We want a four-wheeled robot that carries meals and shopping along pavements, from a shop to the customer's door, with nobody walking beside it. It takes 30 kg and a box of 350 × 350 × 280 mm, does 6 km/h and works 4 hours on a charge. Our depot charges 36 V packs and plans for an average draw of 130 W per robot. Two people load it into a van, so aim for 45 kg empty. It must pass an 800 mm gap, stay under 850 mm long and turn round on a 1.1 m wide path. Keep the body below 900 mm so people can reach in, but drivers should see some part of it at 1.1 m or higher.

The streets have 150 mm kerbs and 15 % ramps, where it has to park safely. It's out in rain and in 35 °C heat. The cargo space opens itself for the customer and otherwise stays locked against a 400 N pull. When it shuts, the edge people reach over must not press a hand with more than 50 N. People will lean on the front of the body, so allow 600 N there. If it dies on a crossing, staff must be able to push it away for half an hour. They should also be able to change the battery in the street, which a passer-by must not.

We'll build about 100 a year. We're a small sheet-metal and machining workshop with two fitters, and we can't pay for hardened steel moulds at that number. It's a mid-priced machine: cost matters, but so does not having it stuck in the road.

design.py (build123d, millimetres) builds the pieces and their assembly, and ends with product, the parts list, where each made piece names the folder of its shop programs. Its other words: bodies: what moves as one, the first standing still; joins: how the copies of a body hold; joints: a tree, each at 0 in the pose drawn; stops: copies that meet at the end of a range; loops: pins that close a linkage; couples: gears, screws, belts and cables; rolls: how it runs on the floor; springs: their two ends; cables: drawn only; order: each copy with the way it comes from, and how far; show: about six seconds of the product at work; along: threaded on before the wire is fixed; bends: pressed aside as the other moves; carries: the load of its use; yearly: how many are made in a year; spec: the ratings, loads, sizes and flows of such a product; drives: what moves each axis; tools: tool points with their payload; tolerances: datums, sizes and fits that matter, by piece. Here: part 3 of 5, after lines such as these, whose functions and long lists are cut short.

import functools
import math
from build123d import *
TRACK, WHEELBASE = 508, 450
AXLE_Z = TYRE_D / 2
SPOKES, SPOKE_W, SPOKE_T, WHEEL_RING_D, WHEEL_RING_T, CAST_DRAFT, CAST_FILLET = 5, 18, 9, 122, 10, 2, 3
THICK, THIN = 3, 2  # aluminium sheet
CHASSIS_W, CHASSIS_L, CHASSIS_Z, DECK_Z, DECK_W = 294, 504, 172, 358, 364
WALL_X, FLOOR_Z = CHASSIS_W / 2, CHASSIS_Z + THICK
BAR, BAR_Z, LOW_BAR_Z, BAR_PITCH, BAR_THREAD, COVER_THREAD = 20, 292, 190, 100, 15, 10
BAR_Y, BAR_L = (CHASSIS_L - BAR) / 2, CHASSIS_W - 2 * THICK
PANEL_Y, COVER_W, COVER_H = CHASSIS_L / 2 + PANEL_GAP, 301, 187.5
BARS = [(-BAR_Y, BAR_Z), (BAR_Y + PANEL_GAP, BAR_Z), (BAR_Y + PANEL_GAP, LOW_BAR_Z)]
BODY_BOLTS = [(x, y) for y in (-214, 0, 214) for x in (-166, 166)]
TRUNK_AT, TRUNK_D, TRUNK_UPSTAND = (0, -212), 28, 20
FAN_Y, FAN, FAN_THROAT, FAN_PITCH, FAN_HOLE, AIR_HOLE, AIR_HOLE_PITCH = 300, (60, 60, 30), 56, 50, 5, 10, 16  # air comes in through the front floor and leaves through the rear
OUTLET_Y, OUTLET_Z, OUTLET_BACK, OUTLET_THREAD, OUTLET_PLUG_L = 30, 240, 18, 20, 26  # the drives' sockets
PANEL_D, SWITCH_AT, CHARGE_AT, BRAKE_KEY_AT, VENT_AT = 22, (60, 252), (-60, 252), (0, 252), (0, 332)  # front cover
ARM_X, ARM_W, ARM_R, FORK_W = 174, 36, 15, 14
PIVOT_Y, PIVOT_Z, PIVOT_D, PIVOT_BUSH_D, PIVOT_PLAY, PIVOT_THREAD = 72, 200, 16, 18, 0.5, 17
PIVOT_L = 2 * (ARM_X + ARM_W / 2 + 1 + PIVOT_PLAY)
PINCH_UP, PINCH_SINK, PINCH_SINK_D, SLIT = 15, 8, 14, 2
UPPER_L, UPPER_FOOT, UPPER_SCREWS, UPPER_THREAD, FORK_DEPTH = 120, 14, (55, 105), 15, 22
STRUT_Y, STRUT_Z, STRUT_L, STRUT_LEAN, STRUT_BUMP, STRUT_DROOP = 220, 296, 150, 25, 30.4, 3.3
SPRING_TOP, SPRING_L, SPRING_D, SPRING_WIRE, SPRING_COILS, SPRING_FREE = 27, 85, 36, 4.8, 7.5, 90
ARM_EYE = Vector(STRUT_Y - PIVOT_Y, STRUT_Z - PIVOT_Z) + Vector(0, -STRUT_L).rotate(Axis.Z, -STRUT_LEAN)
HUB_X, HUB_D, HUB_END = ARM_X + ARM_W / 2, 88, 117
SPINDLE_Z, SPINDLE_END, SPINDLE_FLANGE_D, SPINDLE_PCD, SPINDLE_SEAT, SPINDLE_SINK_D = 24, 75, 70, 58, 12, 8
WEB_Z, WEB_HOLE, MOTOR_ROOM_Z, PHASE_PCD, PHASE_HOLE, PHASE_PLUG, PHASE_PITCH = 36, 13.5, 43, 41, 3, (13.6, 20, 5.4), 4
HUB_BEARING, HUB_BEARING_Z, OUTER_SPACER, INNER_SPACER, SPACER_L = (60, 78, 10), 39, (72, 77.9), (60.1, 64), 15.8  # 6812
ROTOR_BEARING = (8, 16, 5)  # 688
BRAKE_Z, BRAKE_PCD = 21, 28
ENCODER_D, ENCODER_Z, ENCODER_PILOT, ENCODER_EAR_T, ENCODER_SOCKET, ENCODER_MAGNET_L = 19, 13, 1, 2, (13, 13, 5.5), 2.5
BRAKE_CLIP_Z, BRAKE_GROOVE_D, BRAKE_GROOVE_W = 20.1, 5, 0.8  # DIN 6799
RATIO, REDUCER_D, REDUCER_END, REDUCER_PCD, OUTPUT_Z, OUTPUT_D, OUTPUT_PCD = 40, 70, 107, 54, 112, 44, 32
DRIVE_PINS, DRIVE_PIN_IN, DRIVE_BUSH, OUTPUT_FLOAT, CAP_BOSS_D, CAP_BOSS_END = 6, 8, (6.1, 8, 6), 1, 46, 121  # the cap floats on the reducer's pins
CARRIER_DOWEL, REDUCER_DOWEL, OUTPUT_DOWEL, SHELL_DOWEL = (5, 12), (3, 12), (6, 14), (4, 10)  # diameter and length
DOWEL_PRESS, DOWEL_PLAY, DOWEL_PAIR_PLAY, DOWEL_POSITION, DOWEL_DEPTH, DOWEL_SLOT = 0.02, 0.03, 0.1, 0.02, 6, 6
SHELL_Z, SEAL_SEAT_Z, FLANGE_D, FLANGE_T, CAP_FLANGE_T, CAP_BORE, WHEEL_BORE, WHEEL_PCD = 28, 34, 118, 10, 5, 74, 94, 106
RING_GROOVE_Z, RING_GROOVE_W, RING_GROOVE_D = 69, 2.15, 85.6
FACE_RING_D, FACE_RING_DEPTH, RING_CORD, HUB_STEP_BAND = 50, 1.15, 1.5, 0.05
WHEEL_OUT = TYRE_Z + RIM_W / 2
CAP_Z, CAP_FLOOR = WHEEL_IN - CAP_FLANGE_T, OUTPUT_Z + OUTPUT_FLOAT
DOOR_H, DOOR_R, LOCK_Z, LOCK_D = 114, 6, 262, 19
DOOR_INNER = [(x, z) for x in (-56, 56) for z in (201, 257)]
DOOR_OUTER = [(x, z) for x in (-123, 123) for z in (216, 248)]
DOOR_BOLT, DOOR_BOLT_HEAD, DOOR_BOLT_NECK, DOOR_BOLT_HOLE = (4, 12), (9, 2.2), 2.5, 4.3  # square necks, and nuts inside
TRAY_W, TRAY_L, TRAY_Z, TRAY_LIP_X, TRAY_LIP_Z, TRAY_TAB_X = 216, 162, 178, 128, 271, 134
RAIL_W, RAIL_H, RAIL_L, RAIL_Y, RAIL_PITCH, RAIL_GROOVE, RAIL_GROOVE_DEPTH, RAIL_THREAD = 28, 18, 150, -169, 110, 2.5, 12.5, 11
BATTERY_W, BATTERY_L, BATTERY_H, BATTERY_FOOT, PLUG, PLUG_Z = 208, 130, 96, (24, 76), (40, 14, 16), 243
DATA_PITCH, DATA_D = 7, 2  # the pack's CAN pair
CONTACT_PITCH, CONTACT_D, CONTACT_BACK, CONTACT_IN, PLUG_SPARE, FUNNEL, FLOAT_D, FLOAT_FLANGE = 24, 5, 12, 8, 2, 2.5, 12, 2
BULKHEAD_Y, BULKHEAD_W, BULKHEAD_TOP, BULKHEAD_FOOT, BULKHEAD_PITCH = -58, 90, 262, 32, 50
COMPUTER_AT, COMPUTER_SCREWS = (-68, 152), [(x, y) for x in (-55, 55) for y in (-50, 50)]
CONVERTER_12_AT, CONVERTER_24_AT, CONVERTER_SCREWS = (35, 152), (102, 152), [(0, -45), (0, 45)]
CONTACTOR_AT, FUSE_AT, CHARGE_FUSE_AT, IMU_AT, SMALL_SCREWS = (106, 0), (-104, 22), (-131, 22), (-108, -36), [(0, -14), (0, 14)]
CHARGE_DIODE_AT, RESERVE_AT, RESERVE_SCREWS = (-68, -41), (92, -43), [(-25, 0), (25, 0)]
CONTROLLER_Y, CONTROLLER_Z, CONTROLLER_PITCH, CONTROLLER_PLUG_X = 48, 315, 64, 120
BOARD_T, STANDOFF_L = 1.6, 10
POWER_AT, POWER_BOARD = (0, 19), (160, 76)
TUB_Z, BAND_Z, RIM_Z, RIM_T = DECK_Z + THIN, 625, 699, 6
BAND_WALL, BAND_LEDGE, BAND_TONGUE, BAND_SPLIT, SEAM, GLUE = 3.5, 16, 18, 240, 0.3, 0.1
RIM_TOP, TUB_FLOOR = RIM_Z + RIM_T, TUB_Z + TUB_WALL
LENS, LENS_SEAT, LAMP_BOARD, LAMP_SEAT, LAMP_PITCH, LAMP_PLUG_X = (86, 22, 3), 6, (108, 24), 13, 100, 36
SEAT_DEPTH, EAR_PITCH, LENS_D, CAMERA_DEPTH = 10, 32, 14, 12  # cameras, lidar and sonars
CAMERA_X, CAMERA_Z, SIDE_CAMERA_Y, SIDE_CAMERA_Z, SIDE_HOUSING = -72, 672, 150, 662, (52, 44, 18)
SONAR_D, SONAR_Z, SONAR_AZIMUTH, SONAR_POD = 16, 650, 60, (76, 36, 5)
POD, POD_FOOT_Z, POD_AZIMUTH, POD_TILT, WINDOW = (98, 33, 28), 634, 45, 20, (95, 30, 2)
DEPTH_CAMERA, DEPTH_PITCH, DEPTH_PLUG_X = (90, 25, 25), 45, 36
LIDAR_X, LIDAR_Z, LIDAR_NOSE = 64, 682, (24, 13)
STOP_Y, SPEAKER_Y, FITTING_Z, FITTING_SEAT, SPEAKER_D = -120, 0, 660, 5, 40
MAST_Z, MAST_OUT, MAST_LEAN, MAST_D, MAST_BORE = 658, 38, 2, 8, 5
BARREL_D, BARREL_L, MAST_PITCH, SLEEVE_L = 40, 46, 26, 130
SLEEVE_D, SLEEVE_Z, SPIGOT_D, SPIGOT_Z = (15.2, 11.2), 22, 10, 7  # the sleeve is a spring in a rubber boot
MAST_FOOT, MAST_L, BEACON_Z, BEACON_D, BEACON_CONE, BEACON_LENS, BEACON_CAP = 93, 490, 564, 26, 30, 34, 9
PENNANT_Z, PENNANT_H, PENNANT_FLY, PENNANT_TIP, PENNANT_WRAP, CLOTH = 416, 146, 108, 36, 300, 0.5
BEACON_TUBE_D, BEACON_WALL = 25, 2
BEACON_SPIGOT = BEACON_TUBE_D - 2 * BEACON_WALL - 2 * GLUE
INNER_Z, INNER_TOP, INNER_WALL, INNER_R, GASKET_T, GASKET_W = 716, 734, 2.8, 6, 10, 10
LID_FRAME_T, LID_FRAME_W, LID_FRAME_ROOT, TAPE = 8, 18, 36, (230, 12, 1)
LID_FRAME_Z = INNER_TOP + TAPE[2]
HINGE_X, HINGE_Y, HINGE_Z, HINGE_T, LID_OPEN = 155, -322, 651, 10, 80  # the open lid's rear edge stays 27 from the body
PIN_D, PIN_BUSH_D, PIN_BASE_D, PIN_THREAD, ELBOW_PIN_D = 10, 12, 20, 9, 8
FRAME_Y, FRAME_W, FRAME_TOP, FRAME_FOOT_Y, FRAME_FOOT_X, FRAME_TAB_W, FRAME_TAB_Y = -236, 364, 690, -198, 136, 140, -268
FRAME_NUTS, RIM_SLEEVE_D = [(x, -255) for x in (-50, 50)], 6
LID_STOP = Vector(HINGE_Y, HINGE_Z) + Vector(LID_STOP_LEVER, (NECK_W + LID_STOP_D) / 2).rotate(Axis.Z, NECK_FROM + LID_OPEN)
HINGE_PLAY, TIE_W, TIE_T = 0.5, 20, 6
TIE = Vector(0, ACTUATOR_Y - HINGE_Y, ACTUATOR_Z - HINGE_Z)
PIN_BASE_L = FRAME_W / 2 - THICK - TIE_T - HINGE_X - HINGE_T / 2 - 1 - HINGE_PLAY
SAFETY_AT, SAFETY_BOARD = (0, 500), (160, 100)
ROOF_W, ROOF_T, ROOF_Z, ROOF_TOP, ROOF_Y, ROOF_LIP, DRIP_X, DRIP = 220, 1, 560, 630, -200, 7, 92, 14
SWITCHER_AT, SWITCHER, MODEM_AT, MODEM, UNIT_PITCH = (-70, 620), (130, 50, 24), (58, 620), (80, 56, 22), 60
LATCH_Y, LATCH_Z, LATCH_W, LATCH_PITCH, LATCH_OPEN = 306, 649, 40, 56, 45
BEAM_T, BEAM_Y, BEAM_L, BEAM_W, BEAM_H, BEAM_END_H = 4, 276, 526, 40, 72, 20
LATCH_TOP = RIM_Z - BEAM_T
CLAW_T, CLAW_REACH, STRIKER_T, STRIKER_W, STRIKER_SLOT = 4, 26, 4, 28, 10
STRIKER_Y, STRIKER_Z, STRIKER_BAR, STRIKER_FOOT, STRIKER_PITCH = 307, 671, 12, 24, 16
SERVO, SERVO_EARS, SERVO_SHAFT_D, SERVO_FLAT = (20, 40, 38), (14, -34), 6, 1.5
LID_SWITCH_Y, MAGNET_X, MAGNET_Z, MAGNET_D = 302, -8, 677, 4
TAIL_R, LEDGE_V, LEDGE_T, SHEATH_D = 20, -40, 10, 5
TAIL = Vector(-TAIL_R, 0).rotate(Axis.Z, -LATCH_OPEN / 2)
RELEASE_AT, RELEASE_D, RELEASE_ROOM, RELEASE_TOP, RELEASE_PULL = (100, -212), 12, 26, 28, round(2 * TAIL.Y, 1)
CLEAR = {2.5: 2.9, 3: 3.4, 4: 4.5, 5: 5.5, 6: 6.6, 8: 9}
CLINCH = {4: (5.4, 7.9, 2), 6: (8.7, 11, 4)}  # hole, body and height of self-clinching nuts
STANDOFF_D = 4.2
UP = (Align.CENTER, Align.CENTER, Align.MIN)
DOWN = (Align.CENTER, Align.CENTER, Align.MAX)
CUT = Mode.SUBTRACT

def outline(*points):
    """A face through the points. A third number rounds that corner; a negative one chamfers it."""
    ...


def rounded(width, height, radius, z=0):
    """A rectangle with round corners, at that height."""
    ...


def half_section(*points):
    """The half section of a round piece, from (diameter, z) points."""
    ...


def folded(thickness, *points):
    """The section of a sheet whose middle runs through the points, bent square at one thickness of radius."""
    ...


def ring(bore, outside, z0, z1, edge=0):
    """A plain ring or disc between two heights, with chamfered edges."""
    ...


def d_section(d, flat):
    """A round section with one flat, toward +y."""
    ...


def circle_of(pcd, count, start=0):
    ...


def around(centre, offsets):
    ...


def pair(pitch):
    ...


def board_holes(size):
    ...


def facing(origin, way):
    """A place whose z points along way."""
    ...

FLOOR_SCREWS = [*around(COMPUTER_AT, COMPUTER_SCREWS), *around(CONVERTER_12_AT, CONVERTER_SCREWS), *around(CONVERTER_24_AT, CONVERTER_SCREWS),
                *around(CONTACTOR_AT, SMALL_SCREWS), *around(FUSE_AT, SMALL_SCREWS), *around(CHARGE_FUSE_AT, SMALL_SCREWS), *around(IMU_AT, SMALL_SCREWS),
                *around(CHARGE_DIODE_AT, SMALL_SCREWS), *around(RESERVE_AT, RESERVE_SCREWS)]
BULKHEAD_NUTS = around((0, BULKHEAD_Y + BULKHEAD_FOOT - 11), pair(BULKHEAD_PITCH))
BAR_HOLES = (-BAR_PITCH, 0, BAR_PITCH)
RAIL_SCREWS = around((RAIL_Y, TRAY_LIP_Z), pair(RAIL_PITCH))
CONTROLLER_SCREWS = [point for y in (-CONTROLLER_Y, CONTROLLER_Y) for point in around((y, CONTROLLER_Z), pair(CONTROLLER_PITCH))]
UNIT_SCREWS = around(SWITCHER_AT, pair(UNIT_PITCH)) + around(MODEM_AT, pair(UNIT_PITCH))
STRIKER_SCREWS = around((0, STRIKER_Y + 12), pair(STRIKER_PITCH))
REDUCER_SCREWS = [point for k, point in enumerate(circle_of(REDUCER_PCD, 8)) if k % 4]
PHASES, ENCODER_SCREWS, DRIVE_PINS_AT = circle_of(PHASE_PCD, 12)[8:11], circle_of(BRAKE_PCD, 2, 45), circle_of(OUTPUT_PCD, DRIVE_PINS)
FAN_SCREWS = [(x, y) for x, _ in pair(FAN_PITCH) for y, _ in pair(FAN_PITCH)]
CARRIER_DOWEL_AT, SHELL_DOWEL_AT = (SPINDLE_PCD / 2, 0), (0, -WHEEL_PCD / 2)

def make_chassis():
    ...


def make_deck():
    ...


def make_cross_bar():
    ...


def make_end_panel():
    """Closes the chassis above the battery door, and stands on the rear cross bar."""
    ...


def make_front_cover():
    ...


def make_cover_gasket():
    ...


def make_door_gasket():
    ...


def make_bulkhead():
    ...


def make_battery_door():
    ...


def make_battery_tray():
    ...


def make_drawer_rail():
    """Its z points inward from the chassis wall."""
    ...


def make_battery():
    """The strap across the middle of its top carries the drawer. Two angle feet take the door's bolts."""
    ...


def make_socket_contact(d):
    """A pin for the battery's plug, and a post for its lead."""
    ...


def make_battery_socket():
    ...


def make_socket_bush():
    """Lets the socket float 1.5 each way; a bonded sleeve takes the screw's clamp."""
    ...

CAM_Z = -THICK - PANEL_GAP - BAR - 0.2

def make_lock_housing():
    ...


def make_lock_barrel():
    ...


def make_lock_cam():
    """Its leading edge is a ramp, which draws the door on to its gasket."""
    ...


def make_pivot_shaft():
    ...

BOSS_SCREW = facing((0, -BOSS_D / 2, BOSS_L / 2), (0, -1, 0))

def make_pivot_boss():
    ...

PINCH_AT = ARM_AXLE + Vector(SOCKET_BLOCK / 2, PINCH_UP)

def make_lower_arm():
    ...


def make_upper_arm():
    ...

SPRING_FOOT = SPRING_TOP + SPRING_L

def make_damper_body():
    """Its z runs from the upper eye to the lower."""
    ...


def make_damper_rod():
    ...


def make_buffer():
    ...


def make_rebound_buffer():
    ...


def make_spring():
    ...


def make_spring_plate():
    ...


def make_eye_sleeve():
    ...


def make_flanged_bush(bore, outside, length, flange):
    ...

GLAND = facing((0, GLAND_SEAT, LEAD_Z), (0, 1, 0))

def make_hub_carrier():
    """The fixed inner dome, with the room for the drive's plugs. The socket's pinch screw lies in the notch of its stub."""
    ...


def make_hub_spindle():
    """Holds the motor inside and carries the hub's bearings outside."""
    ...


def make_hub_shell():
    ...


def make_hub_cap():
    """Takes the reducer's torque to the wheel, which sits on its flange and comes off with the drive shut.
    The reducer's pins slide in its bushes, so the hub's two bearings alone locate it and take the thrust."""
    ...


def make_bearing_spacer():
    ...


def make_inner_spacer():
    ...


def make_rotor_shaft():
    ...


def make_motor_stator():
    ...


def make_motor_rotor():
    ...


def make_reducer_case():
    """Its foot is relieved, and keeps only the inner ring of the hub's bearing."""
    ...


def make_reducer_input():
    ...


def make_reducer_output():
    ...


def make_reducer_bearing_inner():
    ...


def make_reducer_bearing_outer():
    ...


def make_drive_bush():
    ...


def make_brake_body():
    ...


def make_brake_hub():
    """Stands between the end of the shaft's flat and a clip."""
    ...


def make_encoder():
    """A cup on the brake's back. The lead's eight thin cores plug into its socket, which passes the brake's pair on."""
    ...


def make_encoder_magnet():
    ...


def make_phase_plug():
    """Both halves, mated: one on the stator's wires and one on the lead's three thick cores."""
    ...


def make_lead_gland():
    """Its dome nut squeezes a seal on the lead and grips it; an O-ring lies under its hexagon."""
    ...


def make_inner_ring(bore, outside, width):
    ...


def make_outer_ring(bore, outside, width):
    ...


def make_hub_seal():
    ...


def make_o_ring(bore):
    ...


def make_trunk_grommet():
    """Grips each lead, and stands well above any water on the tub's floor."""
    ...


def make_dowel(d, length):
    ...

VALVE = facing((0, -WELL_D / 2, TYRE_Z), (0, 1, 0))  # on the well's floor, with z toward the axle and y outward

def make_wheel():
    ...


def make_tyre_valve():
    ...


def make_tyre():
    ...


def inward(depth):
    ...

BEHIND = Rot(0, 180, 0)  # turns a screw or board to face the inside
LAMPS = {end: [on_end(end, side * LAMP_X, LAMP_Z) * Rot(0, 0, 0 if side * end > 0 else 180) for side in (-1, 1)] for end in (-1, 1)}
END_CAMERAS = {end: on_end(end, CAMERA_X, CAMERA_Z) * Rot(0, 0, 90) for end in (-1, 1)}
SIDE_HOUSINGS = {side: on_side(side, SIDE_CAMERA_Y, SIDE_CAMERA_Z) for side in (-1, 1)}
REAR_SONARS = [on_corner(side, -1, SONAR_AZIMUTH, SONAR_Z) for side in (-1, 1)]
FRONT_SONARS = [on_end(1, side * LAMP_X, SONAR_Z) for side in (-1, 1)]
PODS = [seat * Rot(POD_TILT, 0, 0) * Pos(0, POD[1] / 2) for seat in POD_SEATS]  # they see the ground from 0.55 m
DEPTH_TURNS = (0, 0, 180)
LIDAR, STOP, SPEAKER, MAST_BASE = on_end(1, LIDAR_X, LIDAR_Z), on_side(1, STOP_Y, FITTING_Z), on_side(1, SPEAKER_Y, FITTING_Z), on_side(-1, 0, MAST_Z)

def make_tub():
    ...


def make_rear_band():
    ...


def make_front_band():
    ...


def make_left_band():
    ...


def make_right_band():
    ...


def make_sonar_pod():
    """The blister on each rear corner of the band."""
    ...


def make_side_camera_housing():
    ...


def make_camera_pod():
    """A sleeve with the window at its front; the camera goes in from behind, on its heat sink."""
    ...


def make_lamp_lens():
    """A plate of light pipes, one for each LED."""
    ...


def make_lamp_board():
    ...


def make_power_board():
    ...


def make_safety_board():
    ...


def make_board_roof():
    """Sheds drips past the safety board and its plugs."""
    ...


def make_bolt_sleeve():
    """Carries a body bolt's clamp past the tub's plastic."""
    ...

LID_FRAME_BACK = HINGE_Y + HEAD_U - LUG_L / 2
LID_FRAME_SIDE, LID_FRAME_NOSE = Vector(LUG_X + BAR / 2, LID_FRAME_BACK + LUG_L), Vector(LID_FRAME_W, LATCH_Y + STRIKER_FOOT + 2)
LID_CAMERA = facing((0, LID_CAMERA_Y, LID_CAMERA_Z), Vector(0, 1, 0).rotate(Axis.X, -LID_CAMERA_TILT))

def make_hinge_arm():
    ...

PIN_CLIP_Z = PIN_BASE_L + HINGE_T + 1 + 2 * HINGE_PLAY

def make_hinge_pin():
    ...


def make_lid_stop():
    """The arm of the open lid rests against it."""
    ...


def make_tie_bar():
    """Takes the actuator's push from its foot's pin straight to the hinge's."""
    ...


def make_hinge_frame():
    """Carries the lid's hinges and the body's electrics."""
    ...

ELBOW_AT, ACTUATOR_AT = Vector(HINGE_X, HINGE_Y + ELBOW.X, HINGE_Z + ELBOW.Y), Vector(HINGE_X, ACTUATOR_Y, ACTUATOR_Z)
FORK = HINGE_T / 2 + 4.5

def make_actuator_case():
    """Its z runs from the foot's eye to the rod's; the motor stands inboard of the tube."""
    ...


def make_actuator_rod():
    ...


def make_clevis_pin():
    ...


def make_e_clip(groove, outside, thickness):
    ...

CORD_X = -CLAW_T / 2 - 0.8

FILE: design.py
def make_latch_housing():
    """Its origin is the claw's axis; the release cable's sheath ends in its ledge."""
    top, low, nose = LATCH_TOP - LATCH_Z, SERVO_EARS[1] - 6, CLAW_REACH + 2
    with BuildPart() as housing:
        extrude(Plane.YZ * outline((-12, low, 4), (15, low, 4), (15, 18), (nose + 3, 26), (nose + 3, top), (-12, top)), LATCH_W / 2, both=True)
        with BuildSketch(Plane.XY.offset(top)):
            SlotCenterToCenter(LATCH_PITCH, 16)
        extrude(amount=-12)
        with Locations((-LATCH_W / 2, 0, -16)):
            Box(LATCH_W - 11, 40, 40, align=(Align.MIN, Align.CENTER, Align.MAX), mode=CUT)
        extrude(Plane.YZ * outline((-12, -12), (12, -12), (12, 20), (nose, 28), (nose, top), (-12, top)), CLAW_T / 2 + 0.4, both=True, mode=CUT)
        with Locations((0, STRIKER_Y - LATCH_Y, STRIKER_Z - LATCH_Z - 1.5)):
            Box(STRIKER_W + 4, STRIKER_SLOT, top, align=UP, mode=CUT)
        extrude(Plane.XY.offset(LEDGE_V) * outline((-8, TAIL.X - 6, 4), (LATCH_W / 2, TAIL.X - 6, 4), (LATCH_W / 2, -6), (-8, -6, 2)), LEDGE_T)
        with Locations(facing((CORD_X, TAIL.X, LEDGE_V), (0, 0, -1))):
            CounterBoreHole(1.25, SHEATH_D / 2 + 0.15, LEDGE_T - 3, LEDGE_T)
        with Locations(facing((0, 0, 0), (1, 0, 0))):
            Hole(SERVO_SHAFT_D / 2 + 0.15)
        with Locations(*[facing((LATCH_W / 2, 0, z), (1, 0, 0)) for z in SERVO_EARS]):
            Hole(1.15, 9)
        with Locations(facing((-LATCH_W / 2, LID_SWITCH_Y - LATCH_Y, MAGNET_Z - LATCH_Z), (-1, 0, 0))):
            Hole(2.6, 5)
        with Locations(*[(x, y, top) for x, y in pair(LATCH_PITCH)]):
            Hole(3, 11)
    return housing.part


def make_latch_claw():
    """Its straight hook draws the striker down 8 mm, and ends above the axis, where a pull on the lid can't turn it. The release cable pulls its tail."""
    hook = STRIKER_Z + STRIKER_BAR + 0.2 - LATCH_Z
    with BuildPart() as claw:
        extrude(outline((9, -9, 8), (9, 10, 4), (-4.5, 18, 4), (-4.5, hook, 1), (CLAW_REACH, hook, 1.5), (CLAW_REACH, hook + 4, 2), (-2, hook + 10, 8), (-14.5, hook + 10, 7), (-14.5, 14, 20), (-9, -9, 7)), CLAW_T)
        with BuildSketch():
            SlotCenterPoint(TAIL / 2, TAIL, 10)
            with Locations(TAIL):
                Circle(2, mode=CUT)
        extrude(amount=CLAW_T)
        extrude(Rot(0, 0, 180) * d_section(SERVO_SHAFT_D + 0.1, SERVO_FLAT + 0.05), CLAW_T, mode=CUT)
    return claw.part


def make_striker():
    """Its magnet tells the lid switch that the lid is down."""
    foot = LID_FRAME_Z - STRIKER_T / 2
    with BuildPart() as striker:
        extrude(Plane.YZ * folded(STRIKER_T, (STRIKER_Y, STRIKER_Z), (STRIKER_Y, foot), (LATCH_Y + STRIKER_FOOT, foot)), STRIKER_W / 2, both=True)
        with BuildSketch(Plane.XZ.offset(-STRIKER_Y)):
            with Locations((0, STRIKER_Z + STRIKER_BAR)):
                RectangleRounded(12, 18, 2, align=(Align.CENTER, Align.MIN))
            with Locations((MAGNET_X, MAGNET_Z)):
                Circle((MAGNET_D + 0.1) / 2)
        extrude(amount=STRIKER_T / 2, both=True, mode=CUT)
        with Locations(*[(x, y, LID_FRAME_Z) for x, y in STRIKER_SCREWS]):
            Hole(CLEAR[4] / 2, STRIKER_T)
    return striker.part


def make_servo_case():
    """Its z runs along the shaft, from the face that is screwed on."""
    middle = sum(SERVO_EARS) / 2
    with BuildPart() as case:
        extrude(Pos(0, middle) * rounded(SERVO[0], SERVO[1], 2), SERVO[2])
        extrude(Pos(0, middle) * rounded(SERVO[0], SERVO[1] + 16, 3), 2.5)
        Cylinder(SERVO_SHAFT_D / 2 + 0.05, 12, align=UP, mode=CUT)
        add(ring(0, 14.2, 4.9, 12), mode=CUT)
        with Locations(*[(0, y) for y in SERVO_EARS]):
            Hole(1.6)
    return case.part


def make_servo_shaft():
    with BuildPart() as shaft:
        add(ring(0, SERVO_SHAFT_D, 0, 5))
        add(ring(0, 14, 5, 11.9))
        extrude(Rot(0, 0, 180) * d_section(SERVO_SHAFT_D, SERVO_FLAT), 6 - LATCH_W)
    return shaft.part


def make_lid_switch():
    with BuildPart() as switch:
        add(ring(0, 5, -3.5, 0))
        add(ring(0, 8, 0, 8, 0.5))
    return switch.part


def make_release_guide():
    """Goes up through the deck from the battery's bay, which the key opens. Its flange is on z = 0."""
    with BuildPart() as guide:
        add(ring(0, RELEASE_D, -1, RELEASE_TOP, 0.5))
        add(ring(0, 18, -3, 0, 0.5))
        add(ring(0, 8.1, 0, RELEASE_PULL + 3), mode=CUT)
        add(ring(0, 5.1, -3, 0), mode=CUT)
        add(ring(0, 2, 0, RELEASE_TOP), mode=CUT)
    return guide.part


def make_release_knob():
    with BuildPart() as knob:
        revolve(half_section((0, -22), (24, -22, 2), (24, -16, 2), (9, -13), (9, -4), (5, -4), (5, RELEASE_PULL), (8, RELEASE_PULL), (8, RELEASE_PULL + 3), (0, RELEASE_PULL + 3)), Axis.Z)
    return knob.part


# ---------------------------------------------------------------- mast

MAST_LINE = Pos(0, 0, MAST_OUT) * Rot(MAST_LEAN - 90, 0, 0)  # from the base's seat, with z up the mast


def make_mast_base():
    with BuildPart() as base:
        add(ring(0, BARREL_D, 0, BARREL_L))
        fillet(base.edges().group_by(Axis.Z)[-1], 3)
        with Locations(MAST_LINE * Pos(0, 0, 8)):
            Cylinder(SLEEVE_D[0] / 2, SLEEVE_Z - 8, align=UP)
        Cylinder(7, BARREL_L - 3, align=UP, mode=CUT)
        with Locations(MAST_LINE):
            Cylinder(MAST_BORE / 2, SPIGOT_Z, align=UP, mode=CUT)
            with Locations((0, 0, SPIGOT_Z)):
                Cylinder(SPIGOT_D / 2 + GLUE, SLEEVE_Z, align=UP, mode=CUT)
        with Locations(*pair(MAST_PITCH)):
            Cylinder(1.55, 14, align=UP, mode=CUT)
    return base.part


def make_mast_foot():
    """Lies down at 2 N m, and stands up again."""
    socket = MAST_D + 2 * GLUE
    with BuildPart() as foot:
        revolve(half_section((MAST_BORE, SPIGOT_Z + 0.5), (SPIGOT_D, SPIGOT_Z + 0.5, -0.5), (SPIGOT_D, SLEEVE_Z), (SLEEVE_D[0], SLEEVE_Z), (SLEEVE_D[1], SLEEVE_L), (socket, SLEEVE_L),
                             (socket, MAST_FOOT), (MAST_BORE, MAST_FOOT)), Axis.Z)
    return foot.part


def make_mast():
    return ring(MAST_BORE, MAST_D, 0, MAST_L)


def make_beacon_base():
    seat = MAST_FOOT + MAST_L - BEACON_Z
    with BuildPart() as base:
        revolve(half_section((MAST_D + 2 * GLUE, 0), (MAST_D + 3, 0), (BEACON_D, BEACON_CONE - 8), (BEACON_D, BEACON_CONE), (BEACON_SPIGOT, BEACON_CONE), (BEACON_SPIGOT, BEACON_CONE + 4),
                             (MAST_BORE, BEACON_CONE + 4), (MAST_BORE, seat), (MAST_D + 2 * GLUE, seat)), Axis.Z)
    return base.part


def make_beacon_lens():
    return ring(BEACON_TUBE_D - 2 * BEACON_WALL, BEACON_TUBE_D, 0, BEACON_LENS)


def make_beacon_cap():
    with BuildPart() as cap:
        revolve(half_section((0, -4), (BEACON_SPIGOT, -4, -0.5), (BEACON_SPIGOT, 0), (BEACON_D, 0), (BEACON_D, BEACON_CAP, 3), (0, BEACON_CAP)), Axis.Z)
    return cap.part


def make_beacon_lamp():
    return ring(0, 14, 0, 22, 1)


def pennant_fly():
    return outline((0, 0), (2, 0), (PENNANT_FLY, PENNANT_TIP, 1), (2, PENNANT_H), (0, PENNANT_H))


def make_pennant():
    """A triangle of cloth."""
    radius = MAST_D / 2
    with BuildPart() as pennant:
        revolve(Plane.YZ * outline((-radius, 0), (-radius, PENNANT_H), (-radius - CLOTH, PENNANT_H), (-radius - CLOTH, 0)), -Axis.Z, PENNANT_WRAP)
        extrude(Plane.XZ.offset(radius) * pennant_fly(), CLOTH)
    return pennant.part


# ---------------------------------------------------------------- bought electrics

def housed_unit(size, holes, radius=3):
    """A housing that stands on z = 0, with M4 holes in its base."""
    with BuildPart() as unit:
        extrude(rounded(size[0], size[1], radius), size[2])
        with Locations(*holes):
            Cylinder(2, 9, align=UP, mode=CUT)
    return unit.part


def finned_unit(size, holes, fins, land):
    """The same with cooling fins, and a land for its sockets at the -y end."""
    with BuildPart() as unit:
        add(housed_unit(size, holes))
        with Locations((0, land, size[2])):
            with GridLocations(size[0] / (fins + 1), 0, fins, 1):
                Box(size[0] / (fins + 1) - 2.5, size[1], size[2] / 4, align=DOWN, mode=CUT)
    return unit.part


COMPUTER, CONVERTER, CONTACTOR, FUSE, CHARGE_FUSE, IMU, CONTROLLER = (130, 120, 52), (56, 110, 28), (44, 44, 46), (32, 60, 26), (16, 44, 20), (30, 40, 14), (84, 60, 30)
CHARGE_DIODE, RESERVE = (24, 40, 16), (66, 32, 56)


def make_computer():
    return finned_unit(COMPUTER, COMPUTER_SCREWS, 12, 26)


def make_converter():
    return finned_unit(CONVERTER, CONVERTER_SCREWS, 5, 24)


def make_contactor():
    with BuildPart() as contactor:
        add(housed_unit((*CONTACTOR[:2], 10), SMALL_SCREWS))
        add(ring(0, CONTACTOR[0] - 4, 9, CONTACTOR[2], 1))
    return contactor.part


def make_fuse_holder():
    return housed_unit(FUSE, SMALL_SCREWS, 6)


def make_inertial_unit():
    return housed_unit(IMU, SMALL_SCREWS)

def make_motor_controller():
    """Heat plate, board cover, capacitors and, along its lower edge, the sockets."""
    with BuildPart() as controller:
        add(housed_unit((*CONTROLLER[:2], 14), pair(CONTROLLER_PITCH)))
        with Locations((0, -CONTROLLER[1] / 2, 14)):
            Box(CONTROLLER[0] - 16, 14, CONTROLLER[2] - 14, align=(Align.CENTER, Align.MIN, Align.MIN))
        with Locations((0, 12, 14)):
            with GridLocations(18, 0, 3, 1):
                Cylinder(6.5, 14, align=UP)
    return controller.part


def make_camera_hub():
    return housed_unit(SWITCHER, pair(UNIT_PITCH))


def make_modem():
    return housed_unit(MODEM, pair(UNIT_PITCH))


def make_antenna():
    with BuildPart() as antenna:
        extrude(rounded(70, 44, 10), -12)
    return antenna.part


def make_camera():
    """A board camera with an M12 lens; its z points out, from the lens's front."""
    with BuildPart() as camera:
        add(ring(0, LENS_D, -SEAT_DEPTH - 1, 0, 0.5))
        extrude(rounded(24, 22, 2, -SEAT_DEPTH), -CAMERA_DEPTH)
        extrude(rounded(EAR_PITCH + 8, 10, 3, -SEAT_DEPTH), -2)
        with Locations(*pair(EAR_PITCH)):
            Hole(1.6)
        with Locations((0, 0, 5.2)):
            Sphere(6.5, mode=CUT)
    return camera.part


def make_lidar():
    with BuildPart() as lidar:
        extrude(rounded(*LIDAR_NOSE, 3), -SEAT_DEPTH)
        extrude(rounded(24, 18, 2, -SEAT_DEPTH), -CAMERA_DEPTH)
        extrude(rounded(EAR_PITCH + 8, 10, 3, -SEAT_DEPTH), -2)
        with Locations(*pair(EAR_PITCH)):
            Hole(1.6)
        with Locations(*pair(11)):
            Hole(4.5, 1)
    return lidar.part


def make_depth_camera():
    """Stands on its back, which has two M3 holes 45 apart."""
    with BuildPart() as camera:
        with BuildSketch():
            SlotOverall(*DEPTH_CAMERA[:2])
        extrude(amount=DEPTH_CAMERA[2])
        with Locations(*[(x, 0, DEPTH_CAMERA[2]) for x in (-32, -17, 4, 33)]):
            Hole(4.5, 1)
        with Locations(*pair(DEPTH_PITCH)):
            Cylinder(1.5, 4, align=UP, mode=CUT)
    return camera.part


def make_sonar():
    with BuildPart() as sonar:
        add(ring(0, SONAR_D, -SEAT_DEPTH - 1, 0, 0.5))
        add(ring(0, 21, -SEAT_DEPTH - CAMERA_DEPTH, -SEAT_DEPTH, 0.5))
    return sonar.part


def make_speaker():
    with BuildPart() as speaker:
        revolve(half_section((0, -3), (SPEAKER_D - 6, 0), (SPEAKER_D, 0), (SPEAKER_D, -5), (22, -9), (22, -17, -1), (0, -17)), Axis.Z)
    return speaker.part


PANEL_DEPTH = 30


def panel_unit(flange):
    """A body with an M22 x 1 thread behind a flange on z = 0."""
    with BuildPart() as unit:
        add(ring(0, PANEL_D, -PANEL_DEPTH, 1, 0.5))
        add(ring(0, flange, 0, 3, 0.8))
    return unit.part


def make_stop_button():
    with BuildPart() as button:
        add(panel_unit(28))
        revolve(half_section((0, 2), (18, 2), (18, 11), (36, 11), (36, 18, 4), (0, 20)), Axis.Z)
    return button.part


def make_main_switch():
    with BuildPart() as switch:
        add(panel_unit(34))
        extrude(rounded(8, 30, 3, 3), 11)
    return switch.part


def make_charge_socket():
    with BuildPart() as socket:
        add(panel_unit(30))
        add(ring(0, 24, 2, 9, 1.5))
    return socket.part


def make_charge_fuse():
    return housed_unit(CHARGE_FUSE, SMALL_SCREWS)


def make_charge_diode():
    return housed_unit(CHARGE_DIODE, SMALL_SCREWS)


def make_reserve_battery():
    return housed_unit(RESERVE, RESERVE_SCREWS)


def make_brake_key():
    with BuildPart() as switch:
        add(panel_unit(28))
        add(ring(0, 20, 2, 8, 1))
        with Locations((0, 0, 8)):
            Box(1.6, 8, 6, align=DOWN, mode=CUT)
    return switch.part


def make_drive_socket():
    with BuildPart() as socket:
        add(ring(0, PANEL_D, -OUTLET_BACK, 1, 0.5))
        add(ring(0, 27, 0, 3, 0.8))
        add(ring(0, OUTLET_THREAD, 2, 12, 0.5))
    return socket.part


def make_drive_plug():
    """Keyed, with a coupling nut."""
    with BuildPart() as plug:
        revolve(half_section((OUTLET_THREAD, 4), (24, 4, -1), (24, 17, -1), (18, 17), (13, 4 + OUTLET_PLUG_L, 1), (0, 4 + OUTLET_PLUG_L), (0, 12), (OUTLET_THREAD, 12)), Axis.Z)
    return plug.part


def make_fan():
    """It stands on its guard and blows upward."""
    with BuildPart() as fan:
        add(housed_unit(FAN, FAN_SCREWS, 4))
        add(ring(24, FAN_THROAT, 0, FAN[2]), mode=CUT)
        add(ring(38, 42, 0, 2))
        Box(FAN[0], 2, 2, align=UP)
        Box(2, FAN[1], 2, align=UP)
        with Locations((0, 0, FAN[2] / 2)):
            with PolarLocations(FAN[0] / 3, 7):
                Box(FAN[0] / 3, 1, 16, rotation=(40, 0, 0))
    return fan.part


def make_vent():
    with BuildPart() as vent:
        add(ring(0, 12, -8, 1, 0.5))
        add(ring(0, 17, 0, 6, 1))
        add(ring(0, 6, -8, 4), mode=CUT)
    return vent.part


# ---------------------------------------------------------------- standard parts

def make_cap_screw(d, length):
    head, key = {2.5: (4.5, 2), 3: (5.5, 2.5), 4: (7, 3), 5: (8.5, 4), 6: (10, 5), 8: (13, 6)}[d]
    with BuildPart() as screw:
        revolve(half_section((0, -length), (d, -length, -d / 10), (d, 0), (head, 0), (head, d, -d / 10), (0, d)), Axis.Z)
        with BuildSketch(Plane.XY.offset(d)):
            RegularPolygon(key / 2, 6, major_radius=False)
        extrude(amount=-0.55 * d, mode=CUT)
    return screw.part


def make_button_screw(d, length):
    head, key = {3: (5.7, 2), 4: (7.6, 2.5), 5: (9.5, 3), 6: (10.5, 4), 8: (14, 5)}[d]
    with BuildPart() as screw:
        revolve(half_section((0, -length), (d, -length, -d / 10), (d, 0), (head, 0), (head, 0.2 * d, 0.1 * d), (0.45 * head, 0.55 * d), (0, 0.55 * d)), Axis.Z)
        with BuildSketch(Plane.XY.offset(0.55 * d)):
            RegularPolygon(key / 2, 6, major_radius=False)
        extrude(amount=-0.35 * d, mode=CUT)
    return screw.part


def make_security_screw(d, length):
    with BuildPart() as screw:
        add(make_button_screw(d, length))
        Cylinder(0.12 * d, 0.5 * d, align=UP)
    return screw.part


def make_shear_bolt(d, length):
    """As fitted: its hexagon has broken off at the set torque, and left a plain cone."""
    with BuildPart() as bolt:
        revolve(half_section((0, -length), (d, -length, -d / 10), (d, 0), (2 * d, 0), (2 * d, 0.1 * d), (0.75 * d, 0.6 * d), (0, 0.6 * d)), Axis.Z)
    return bolt.part


def make_cup_square_bolt(d, length):
    """Its plain head takes no tool, and its square neck can't turn in the door."""
    head, height = DOOR_BOLT_HEAD
    with BuildPart() as bolt:
        revolve(half_section((0, -length), (d, -length, -d / 10), (d, 0), (head, 0), (head, 0.4), (0.5 * head, height, d), (0, height)), Axis.Z)
        Box(d + 0.1, d + 0.1, DOOR_BOLT_NECK, align=DOWN)
    return bolt.part


def make_tapping_screw(d, length):
    with BuildPart() as screw:
        revolve(half_section((0, -length), (0.2 * d, -length), (d, 0.8 * d - length), (d, 0), (1.9 * d, 0), (1.9 * d, 0.83 * d, 0.4 * d), (0, 0.83 * d)), Axis.Z)
        with Locations((0, 0, 0.83 * d)):
            Box(0.9 * d, 0.2 * d, 0.5 * d, align=DOWN, mode=CUT)
            Box(0.2 * d, 0.9 * d, 0.5 * d, align=DOWN, mode=CUT)
    return screw.part


def make_set_screw(d, length):
    with BuildPart() as screw:
        add(ring(0, d, -length, 0, d / 10))
        with BuildSketch():
            RegularPolygon(d / 4, 6, major_radius=False)
        extrude(amount=-d / 2, mode=CUT)
    return screw.part


def make_nut(d, flats, height, collar=0):
    with BuildPart() as nut:
        with BuildSketch():
            RegularPolygon(flats / 2, 6, major_radius=False)
        extrude(amount=height)
        if collar:
            Cylinder(0.47 * flats, height + collar, align=UP)
        Hole(d / 2)
    return nut.part


def make_clinch_nut(d):
    shank, body, height = CLINCH[d]
    with BuildPart() as nut:
        revolve(half_section((d, -0.9), (shank, -0.9), (shank, 0), (body, 0), (body, height), (d, height)), Axis.Z)
    return nut.part


# ---------------------------------------------------------------- places

SIDES = (-1, 1)
CORNERS = {"rear left": (-1, -1), "rear right": (1, -1), "front left": (-1, 1), "front right": (1, 1)}
ARMS = [Plane((side * ARM_X, end * PIVOT_Y, PIVOT_Z), x_dir=(0, end, 0), z_dir=(end, 0, 0)).location for side, end in CORNERS.values()]
UPPER_ARMS = [Plane((side * WALL_X, end * STRUT_Y, STRUT_Z), x_dir=(0, -end, 0), z_dir=(0, 0, side * end)).location for side, end in CORNERS.values()]
STRUTS = [Plane((side * ARM_X, end * STRUT_Y, STRUT_Z), x_dir=(1, 0, 0), z_dir=Vector(0, 0, -1).rotate(Axis.X, -end * STRUT_LEAN)).location for side, end in CORNERS.values()]
HUBS = [facing((side * HUB_X, end * WHEELBASE / 2, AXLE_Z), (side, 0, 0)) for side, end in CORNERS.values()]
UP_WAY, DOWN_WAY, REAR_WAY, FRONT_WAY = (0, 0, 1), (0, 0, -1), (0, -1, 0), (0, 1, 0)


def at_corners(x, y, z, way=1):
    """Four places on the sides, with z outward, or inward if way is -1."""
    return [facing((side * x, end * y, z), (side * way, 0, 0)) for side, end in CORNERS.values()]


def on_each(places, points, z, turn=Location()):
    return [place * Pos(x, y, z) * turn for place in places for x, y in points]


def along(z):
    return Pos(0, 0, z)


LOWER_EYE = (PIVOT_Y + ARM_EYE.X, PIVOT_Z + ARM_EYE.Y)
DOOR = facing((0, -PANEL_Y, 0), REAR_WAY)
LOCK = DOOR * Pos(0, LOCK_Z, THICK)
SOCKET = facing((0, BULKHEAD_Y, PLUG_Z), REAR_WAY)
COVER = facing((0, PANEL_Y, 0), FRONT_WAY)
SWITCH, CHARGE, BRAKE_KEY, VENT = (COVER * Pos(x, z, THIN) for x, z in (SWITCH_AT, CHARGE_AT, BRAKE_KEY_AT, VENT_AT))
WEB = facing((0, FRAME_Y, 0), REAR_WAY)
POWER = Pos(*POWER_AT, CHASSIS_Z + STANDOFF_L)
SAFETY = facing((0, FRAME_Y, 0), FRONT_WAY) * Pos(*SAFETY_AT, STANDOFF_L)
OUTLETS = at_corners(WALL_X, OUTLET_Y, OUTLET_Z)
RELEASE = Pos(*RELEASE_AT, DECK_Z)
HINGES = [facing((side * (FRAME_W / 2 - THICK - TIE_T), HINGE_Y, HINGE_Z), (-side, 0, 0)) for side in SIDES]
PINS = [*HINGES, Pos(TIE) * HINGES[1]]
LID_STOPS = [facing((side * (FRAME_W / 2 - THICK), LID_STOP.X, LID_STOP.Y), (side, 0, 0)) for side in SIDES]
ACTUATOR = Plane(ACTUATOR_AT, x_dir=(1, 0, 0), z_dir=ELBOW_AT - ACTUATOR_AT).location
ELBOW_PIN = facing(ELBOW_AT, (1, 0, 0))
LATCH = facing((0, LATCH_Y, LATCH_Z), (1, 0, 0))
LID_SWITCH = facing((-LATCH_W / 2, LID_SWITCH_Y, MAGNET_Z), (-1, 0, 0))
MAST = MAST_BASE * MAST_LINE
LID_FRAME_LEG = LID_FRAME_NOSE - LID_FRAME_SIDE
TAPES = [Pos(0, LID_FRAME_BACK + LID_FRAME_W / 2, INNER_TOP),
         *[Plane((side * (middle.X - LID_FRAME_W / 2), middle.Y, INNER_TOP), x_dir=(side * LID_FRAME_LEG.X, LID_FRAME_LEG.Y, 0), z_dir=UP_WAY).location
           for side in SIDES for middle in (LID_FRAME_SIDE + LID_FRAME_LEG * share for share in (0.25, 0.7))]]
ALL_LAMPS = LAMPS[-1] + LAMPS[1]
CAMERAS = [END_CAMERAS[-1], END_CAMERAS[1], *[SIDE_HOUSINGS[side] * along(SIDE_HOUSING[2]) for side in SIDES]]
SONARS = [*[place * along(SONAR_POD[2]) for place in REAR_SONARS], *FRONT_SONARS]

if __name__ == "__main__":
    m3x5, m3x6, m4x10, m4x12, m6x16, m8x16 = (make_button_screw(*size) for size in ((3, 5), (3, 6), (4, 10), (4, 12), (6, 16), (8, 16)))
    small_tapping, large_tapping, m5x16 = make_tapping_screw(2.9, 9.5), make_tapping_screw(3.9, 16), make_button_screw(5, 16)
    m4_clinch, standoff, panel_nut, thick_washer = make_clinch_nut(4), ring(3, STANDOFF_D, 0, STANDOFF_L), make_nut(PANEL_D, 27, 4), ring(6.4, 17, 0, THICK)
    m6x30, cross_bar, converter, camera, lens, lamp_board = make_button_screw(6, 30), make_cross_bar(), make_converter(), make_camera(), make_lamp_lens(), make_lamp_board()
    hub_bearings = on_each(HUBS, [(0, 0)], HUB_BEARING_Z) + on_each(HUBS, [(0, 0)], HUB_BEARING_Z + HUB_BEARING[2] + SPACER_L)
    rotor_bearings = on_each(HUBS, [(0, 0)], MOTOR_ROOM_Z - ROTOR_BEARING[2])

    def copies(piece, places):
        return [place * piece for place in places]

    assembly = Compound(children=[
        Location() * make_chassis(),  # Chassis-1
        *copies(make_clinch_nut(6), [facing((x, y, DECK_Z - THICK), DOWN_WAY) for x, y in BODY_BOLTS]),  # Body nut
        Pos(0, -BAR_Y, BAR_Z) * cross_bar,  # Cross bar-1
        *copies(cross_bar, [facing((0, y, z), FRONT_WAY) for y, z in BARS[1:]]),  # Cross bar
        *copies(make_shear_bolt(6, 16), [facing((side * WALL_X, y, z), (side, 0, 0)) for side in SIDES for y, z in BARS]),  # Bar screw, thread lock
        Pos(0, -BAR_Y, BAR_Z + BAR / 2) * make_end_panel(),  # End panel-1
        *copies(m4x10, [Pos(x, -BAR_Y, BAR_Z + BAR / 2 + THIN) for x in BAR_HOLES]),  # Panel screw, thread lock
        COVER * make_front_cover(),  # Front cover-1
        COVER * make_cover_gasket(),  # Cover gasket-1
        *copies(make_security_screw(4, 10), on_each([COVER], [(x, z) for x in BAR_HOLES for z in (LOW_BAR_Z, BAR_Z)], THIN)),  # Cover screw, thread lock
        SWITCH * make_main_switch(),  # Main switch-1
        CHARGE * make_charge_socket(),  # Charge socket-1
        BRAKE_KEY * make_brake_key(),  # Brake key switch-1
        *copies(panel_nut, [*[place * inward(THIN) * BEHIND for place in (SWITCH, CHARGE, BRAKE_KEY)], STOP * inward(FITTING_SEAT) * BEHIND, *[place * inward(THICK) * BEHIND for place in OUTLETS]]),  # Panel nut
        VENT * make_vent(),  # Vent-1
        *copies(make_drive_socket(), OUTLETS),  # Drive socket
        *copies(make_drive_plug(), OUTLETS),  # Drive plug
        *copies(make_nut(12, 17, 4), [VENT * inward(THIN) * BEHIND, RELEASE * along(THIN)]),  # Gland nut
        along(DECK_Z) * make_deck(),  # Deck-1
        Location() * make_bulkhead(),  # Bulkhead-1
        *copies(m4_clinch, [Pos(x, y, FLOOR_Z + THICK) for x, y in BULKHEAD_NUTS]),  # Bulkhead nut
        SOCKET * make_battery_socket(),  # Battery socket-1
        *copies(make_socket_contact(CONTACT_D), on_each([SOCKET], pair(CONTACT_PITCH), 0)),  # Socket contact
        *copies(make_socket_contact(DATA_D), on_each([SOCKET], pair(DATA_PITCH), 0)),  # Data contact
        *copies(make_socket_bush(), on_each([SOCKET], pair(BULKHEAD_PITCH), 0, BEHIND)),  # Socket bush
        *copies(m4x12, on_each([SOCKET], pair(BULKHEAD_PITCH), -THICK - FLOAT_FLANGE, BEHIND)),  # Socket screw
        Pos(*COMPUTER_AT, FLOOR_Z) * make_computer(),  # Computer-1
        Pos(*CONVERTER_12_AT, FLOOR_Z) * converter,  # Converter 12 V-1
        Pos(*CONVERTER_24_AT, FLOOR_Z) * converter,  # Converter 24 V-1
        Pos(*CONTACTOR_AT, FLOOR_Z) * make_contactor(),  # Contactor-1
        Pos(*FUSE_AT, FLOOR_Z) * make_fuse_holder(),  # Main fuse-1
        Pos(*CHARGE_FUSE_AT, FLOOR_Z) * make_charge_fuse(),  # Charge fuse-1
        Pos(*IMU_AT, FLOOR_Z) * make_inertial_unit(),  # Inertial unit-1
        Pos(*CHARGE_DIODE_AT, FLOOR_Z) * make_charge_diode(),  # Charge diode-1
        Pos(*RESERVE_AT, FLOOR_Z) * make_reserve_battery(),  # Reserve battery-1
        *copies(m4x10, [facing((x, y, CHASSIS_Z), DOWN_WAY) for x, y in FLOOR_SCREWS + BULKHEAD_NUTS]),  # Floor screw
        *copies(standoff, on_each([POWER], board_holes(POWER_BOARD), -STANDOFF_L) + on_each([SAFETY], board_holes(SAFETY_BOARD), -STANDOFF_L)),  # Standoff
        POWER * make_power_board(),  # Power board-1
        SAFETY * make_safety_board(),  # Safety board-1
        *copies(m3x6, on_each([POWER], board_holes(POWER_BOARD), BOARD_T) + on_each([SAFETY], board_holes(SAFETY_BOARD), BOARD_T)),  # Board screw
        *copies(make_motor_controller(), at_corners(WALL_X - THICK, CONTROLLER_Y, CONTROLLER_Z, -1)),  # Motor controller
        *copies(m4x10, [facing((side * WALL_X, y, z), (side, 0, 0)) for side in SIDES for y, z in CONTROLLER_SCREWS]),  # Controller screw
        *copies(make_drawer_rail(), [facing((side * (WALL_X - THICK), RAIL_Y, TRAY_LIP_Z), (-side, 0, 0)) for side in SIDES]),  # Drawer rail
        *copies(m4x12, [facing((side * WALL_X, y, z), (side, 0, 0)) for side in SIDES for y, z in RAIL_SCREWS]),  # Rail screw
        DOOR * make_battery_door(),  # Battery door-1
        DOOR * make_door_gasket(),  # Door gasket-1
        Location() * make_battery_tray(),  # Battery tray-1
        Location() * make_battery(),  # Battery-1
        *copies(make_cup_square_bolt(*DOOR_BOLT), on_each([DOOR], DOOR_INNER + DOOR_OUTER, THICK)),  # Door bolt
        *copies(make_nut(4, 7, 3.2, 1.8), on_each([DOOR], DOOR_INNER, -THICK, BEHIND) + on_each([DOOR], DOOR_OUTER, -THIN, BEHIND)),  # Door nut
        LOCK * make_lock_housing(),  # Lock housing-1
        LOCK * make_lock_barrel(),  # Lock barrel-1
        LOCK * inward(THICK) * BEHIND * make_nut(LOCK_D, 22, 3),  # Lock nut-1
        LOCK * along(CAM_Z - THICK) * make_lock_cam(),  # Lock cam-1
        LOCK * along(CAM_Z - THICK) * BEHIND * ring(4.3, 9, 0, 0.8),  # Cam washer-1
        LOCK * along(CAM_Z - THICK - 0.8) * BEHIND * make_button_screw(4, 8),  # Cam screw, thread lock-1
        *copies(make_pivot_boss(), at_corners(WALL_X, PIVOT_Y, PIVOT_Z)),  # Pivot boss
        *copies(make_set_screw(4, 8), [place * BOSS_SCREW for place in at_corners(WALL_X, PIVOT_Y, PIVOT_Z)]),  # Boss screw, thread lock
        *copies(make_pivot_shaft(), [facing((0, end * PIVOT_Y, PIVOT_Z), (1, 0, 0)) for end in SIDES]),  # Pivot shaft
        *copies(ring(8.4, 24, 0, 2), at_corners(PIVOT_L / 2, PIVOT_Y, PIVOT_Z)),  # Pivot washer
        *copies(m8x16, at_corners(PIVOT_L / 2 + 2, PIVOT_Y, PIVOT_Z)),  # Pivot screw, thread lock
        *copies(make_lower_arm(), ARMS),  # Lower arm
        *copies(make_flanged_bush(PIVOT_D, PIVOT_BUSH_D, 17, 24), at_corners(HUB_X, PIVOT_Y, PIVOT_Z) + at_corners(HUB_X - ARM_W, PIVOT_Y, PIVOT_Z, -1)),  # Pivot bush
        *copies(make_cap_screw(8, 35), [place * Plane(PINCH_AT, z_dir=(1, 0, 0)).location * inward(PINCH_SINK) for place in ARMS]),  # Pinch screw, thread lock
        *copies(make_upper_arm(), UPPER_ARMS),  # Upper arm
        *copies(m8x16, [place for run in UPPER_SCREWS for place in at_corners(WALL_X - THICK, STRUT_Y - run, STRUT_Z, -1)]),  # Upper arm screw, thread lock
        *copies(make_damper_body(), STRUTS),  # Damper body
        *copies(make_damper_rod(), STRUTS),  # Damper rod
        *copies(make_buffer(), STRUTS),  # Buffer
        *copies(make_rebound_buffer(), STRUTS),  # Rebound buffer
        *copies(make_spring(), on_each(STRUTS, [(0, 0)], SPRING_TOP)),  # Spring
        *copies(make_spring_plate(), on_each(STRUTS, [(0, 0)], SPRING_TOP) + on_each(STRUTS, [(0, 0)], SPRING_FOOT, BEHIND)),  # Spring plate
        *copies(make_eye_sleeve(), at_corners(ARM_X, STRUT_Y, STRUT_Z) + at_corners(ARM_X, *LOWER_EYE)),  # Eye sleeve
        *copies(make_cap_screw(6, 40), at_corners(HUB_X, STRUT_Y, STRUT_Z)),  # Upper eye bolt, thread lock
        *copies(make_cap_screw(6, 45), at_corners(HUB_X - ARM_W, *LOWER_EYE, -1)),  # Lower eye bolt
        *copies(make_nut(6, 10, 5.2, 1.8), at_corners(HUB_X, *LOWER_EYE)),  # Eye nut
        *copies(make_hub_carrier(), HUBS),  # Hub carrier
        *copies(make_lead_gland(), [place * GLAND for place in HUBS]),  # Lead gland
        *copies(make_hub_spindle(), HUBS),  # Hub spindle
        *copies(make_dowel(*CARRIER_DOWEL), on_each(HUBS, [CARRIER_DOWEL_AT], SPINDLE_Z - DOWEL_DEPTH)),  # Carrier dowel
        *copies(make_dowel(*REDUCER_DOWEL), on_each(HUBS, pair(REDUCER_PCD), SPINDLE_END - DOWEL_DEPTH)),  # Reducer dowel
        *copies(make_o_ring(FACE_RING_D - 2 * RING_CORD), on_each(HUBS, [(0, 0)], SPINDLE_Z - FACE_RING_DEPTH / 2)),  # Carrier O-ring
        *copies(make_cap_screw(4, 20), on_each(HUBS, circle_of(SPINDLE_PCD, 4, 45), SPINDLE_SEAT, BEHIND)),  # Carrier screw, thread lock
        *copies(make_motor_stator(), HUBS),  # Motor stator
        *copies(make_motor_rotor(), HUBS),  # Motor rotor
        *copies(make_rotor_shaft(), HUBS),  # Rotor shaft
        *copies(make_inner_ring(*ROTOR_BEARING), rotor_bearings),  # Rotor bearing inner
        *copies(make_outer_ring(*ROTOR_BEARING), rotor_bearings),  # Rotor bearing outer
        *copies(make_brake_body(), HUBS),  # Brake body
        *copies(make_brake_hub(), HUBS),  # Brake hub
        *copies(make_e_clip(BRAKE_GROOVE_D, 11, 0.7), on_each(HUBS, [(0, 0)], BRAKE_CLIP_Z + 0.05, Rot(0, 0, 90))),  # Brake clip
        *copies(make_cap_screw(3, 20), on_each(HUBS, pair(BRAKE_PCD), BRAKE_Z, BEHIND)),  # Brake screw, thread lock
        *copies(make_encoder(), HUBS),  # Encoder
        *copies(make_encoder_magnet(), HUBS),  # Encoder magnet
        *copies(make_cap_screw(2.5, 8), on_each(HUBS, ENCODER_SCREWS, BRAKE_Z - ENCODER_EAR_T, BEHIND)),  # Encoder screw, thread lock
        *copies(make_phase_plug(), HUBS),  # Phase plug
        *copies(make_reducer_case(), HUBS),  # Reducer case
        *copies(make_reducer_input(), HUBS),  # Reducer input
        *copies(make_reducer_output(), HUBS),  # Reducer output
        *copies(make_reducer_bearing_inner(), HUBS),  # Reducer bearing inner
        *copies(make_reducer_bearing_outer(), HUBS),  # Reducer bearing outer
        *copies(make_cap_screw(3, 35), on_each(HUBS, REDUCER_SCREWS, REDUCER_END - 4)),  # Reducer screw, thread lock
        *copies(make_hub_shell(), HUBS),  # Hub shell
        *copies(make_dowel(*SHELL_DOWEL), on_each(HUBS, [SHELL_DOWEL_AT], CAP_Z - DOWEL_DEPTH)),  # Shell dowel
        *copies(make_inner_ring(*HUB_BEARING), hub_bearings),  # Hub bearing inner
        *copies(make_outer_ring(*HUB_BEARING), hub_bearings),  # Hub bearing outer
        *copies(make_bearing_spacer(), on_each(HUBS, [(0, 0)], HUB_BEARING_Z + HUB_BEARING[2])),  # Bearing spacer
        *copies(make_inner_spacer(), on_each(HUBS, [(0, 0)], HUB_BEARING_Z + HUB_BEARING[2])),  # Inner spacer
        *copies(make_hub_seal(), HUBS),  # Hub seal
        *copies(make_hub_cap(), HUBS),  # Hub cap
        *copies(make_dowel(*OUTPUT_DOWEL), on_each(HUBS, DRIVE_PINS_AT, OUTPUT_Z - DRIVE_PIN_IN)),  # Output dowel
        *copies(make_drive_bush(), on_each(HUBS, DRIVE_PINS_AT, CAP_FLOOR)),  # Drive bush
        *copies(make_o_ring(85), on_each(HUBS, [(0, 0)], RING_GROOVE_Z + RING_GROOVE_W / 2)),  # Cap O-ring
        *copies(make_cap_screw(3, 14), on_each(HUBS, pair(WHEEL_PCD), CAP_Z - FLANGE_T, BEHIND)),  # Cap screw, thread lock
        *copies(make_wheel(), HUBS),  # Wheel
        *copies(make_tyre(), HUBS),  # Tyre
        *copies(make_tyre_valve(), [place * VALVE for place in HUBS]),  # Tyre valve
        *copies(make_cap_screw(5, 25), on_each(HUBS, circle_of(WHEEL_PCD, SPOKES, 90), WHEEL_OUT)),  # Wheel screw, thread lock
        Location() * make_tub(),  # Tub-1
        Pos(*TRUNK_AT, TUB_FLOOR) * make_trunk_grommet(),  # Trunk grommet-1
        RELEASE * make_release_guide(),  # Release guide-1
        RELEASE * make_release_knob(),  # Release knob-1
        *copies(make_bolt_sleeve(), [Pos(x, y, TUB_Z) for x, y in BODY_BOLTS]),  # Bolt sleeve
        Pos(0, FAN_Y, TUB_FLOOR) * make_fan(),  # Fan-1

        *copies(m4x10, [facing((x, y, TUB_Z), DOWN_WAY) for x, y in around((0, FAN_Y), FAN_SCREWS)]),  # Fan screw, nylon patch
        *copies(thick_washer, [Pos(x, y, TUB_FLOOR) for x, y in BODY_BOLTS[2:4]]),  # Body washer
        *copies(m6x16, [Pos(x, y, TUB_FLOOR + (BEAM_T if y > 0 else THICK)) for x, y in BODY_BOLTS]),  # Body bolt
        Location() * make_hinge_frame(),  # Hinge frame-1
        *copies(m4_clinch, [facing((x, y, RIM_Z - THICK), DOWN_WAY) for x, y in FRAME_NUTS]),  # Frame nut
        Plane(HINGES[1].position + TIE / 2, x_dir=TIE, z_dir=(1, 0, 0)).location * make_tie_bar(),  # Tie bar-1
        *copies(thick_washer, [HINGES[0] * inward(depth) for depth in (TIE_T, THICK)]),  # Pin washer
        *copies(make_hinge_pin(), PINS),  # Hinge pin
        *copies(m6x16, [place * inward(THICK + TIE_T) * BEHIND for place in PINS]),  # Pin screw, thread lock
        *copies(make_lid_stop(), LID_STOPS),  # Lid stop
        *copies(m6x16, [place * along(THICK) for place in LID_STOPS]),  # Stop screw, thread lock
        *copies(make_e_clip(8, 16, 1), [place * along(PIN_CLIP_Z) for place in PINS]),  # Pin clip
        *copies(make_hinge_arm(), [facing((side * HINGE_X, HINGE_Y, HINGE_Z), (1, 0, 0)) for side in SIDES]),  # Hinge arm
        *copies(make_flanged_bush(PIN_D, PIN_BUSH_D, 9, 18), [place * along(PIN_BASE_L + HINGE_PLAY + 1) * BEHIND for place in HINGES]),  # Hinge bush
        ACTUATOR * make_actuator_case(),  # Actuator case-1
        ACTUATOR * make_actuator_rod(),  # Actuator rod-1
        ELBOW_PIN * make_clevis_pin(),  # Clevis pin-1
        ELBOW_PIN * along(FORK + 0.3) * make_e_clip(6, 12, 0.7),  # Clevis clip-1
        WEB * Pos(*SWITCHER_AT) * make_camera_hub(),  # Camera hub-1
        WEB * Pos(*MODEM_AT) * make_modem(),  # Modem-1
        Location() * make_board_roof(),  # Board roof-1
        *copies(m4x10, on_each([WEB], UNIT_SCREWS, -THICK - ROOF_T, BEHIND)),  # Unit screw
        Location() * make_rear_band(),  # Rear band-1
        Location() * make_front_band(),  # Front band-1
        Location() * make_left_band(),  # Left band-1
        Location() * make_right_band(),  # Right band-1
        *copies(lens, [place * inward(LENS_SEAT) for place in LAMPS[-1]]),  # Tail lamp lens
        *copies(lens, [place * inward(LENS_SEAT) for place in LAMPS[1]]),  # Head lamp lens
        *copies(lamp_board, [place * inward(LAMP_SEAT + BOARD_T) for place in LAMPS[-1]]),  # Tail lamp board
        *copies(lamp_board, [place * inward(LAMP_SEAT + BOARD_T) for place in LAMPS[1]]),  # Head lamp board
        *copies(small_tapping, on_each(ALL_LAMPS, pair(LAMP_PITCH), -LAMP_SEAT - BOARD_T, BEHIND)),  # Lamp screw
        *copies(make_side_camera_housing(), SIDE_HOUSINGS.values()),  # Side camera housing
        *copies(camera, CAMERAS),  # Surround camera
        LID_CAMERA * camera,  # Lid camera-1
        LIDAR * make_lidar(),  # Lidar-1
        *copies(small_tapping, on_each([*CAMERAS, LIDAR], pair(EAR_PITCH), -SEAT_DEPTH - 2, BEHIND) + on_each([LID_CAMERA], pair(EAR_PITCH), -SEAT_DEPTH)),  # Sensor screw
        *copies(make_sonar_pod(), REAR_SONARS),  # Sonar pod
        *copies(make_sonar(), SONARS),  # Ultrasonic sensor
        *copies(make_camera_pod(), PODS),  # Camera pod
        *copies(make_depth_camera(), [place * inward(POD[2]) * Rot(0, 0, turn) for place, turn in zip(PODS, DEPTH_TURNS)]),  # Depth camera
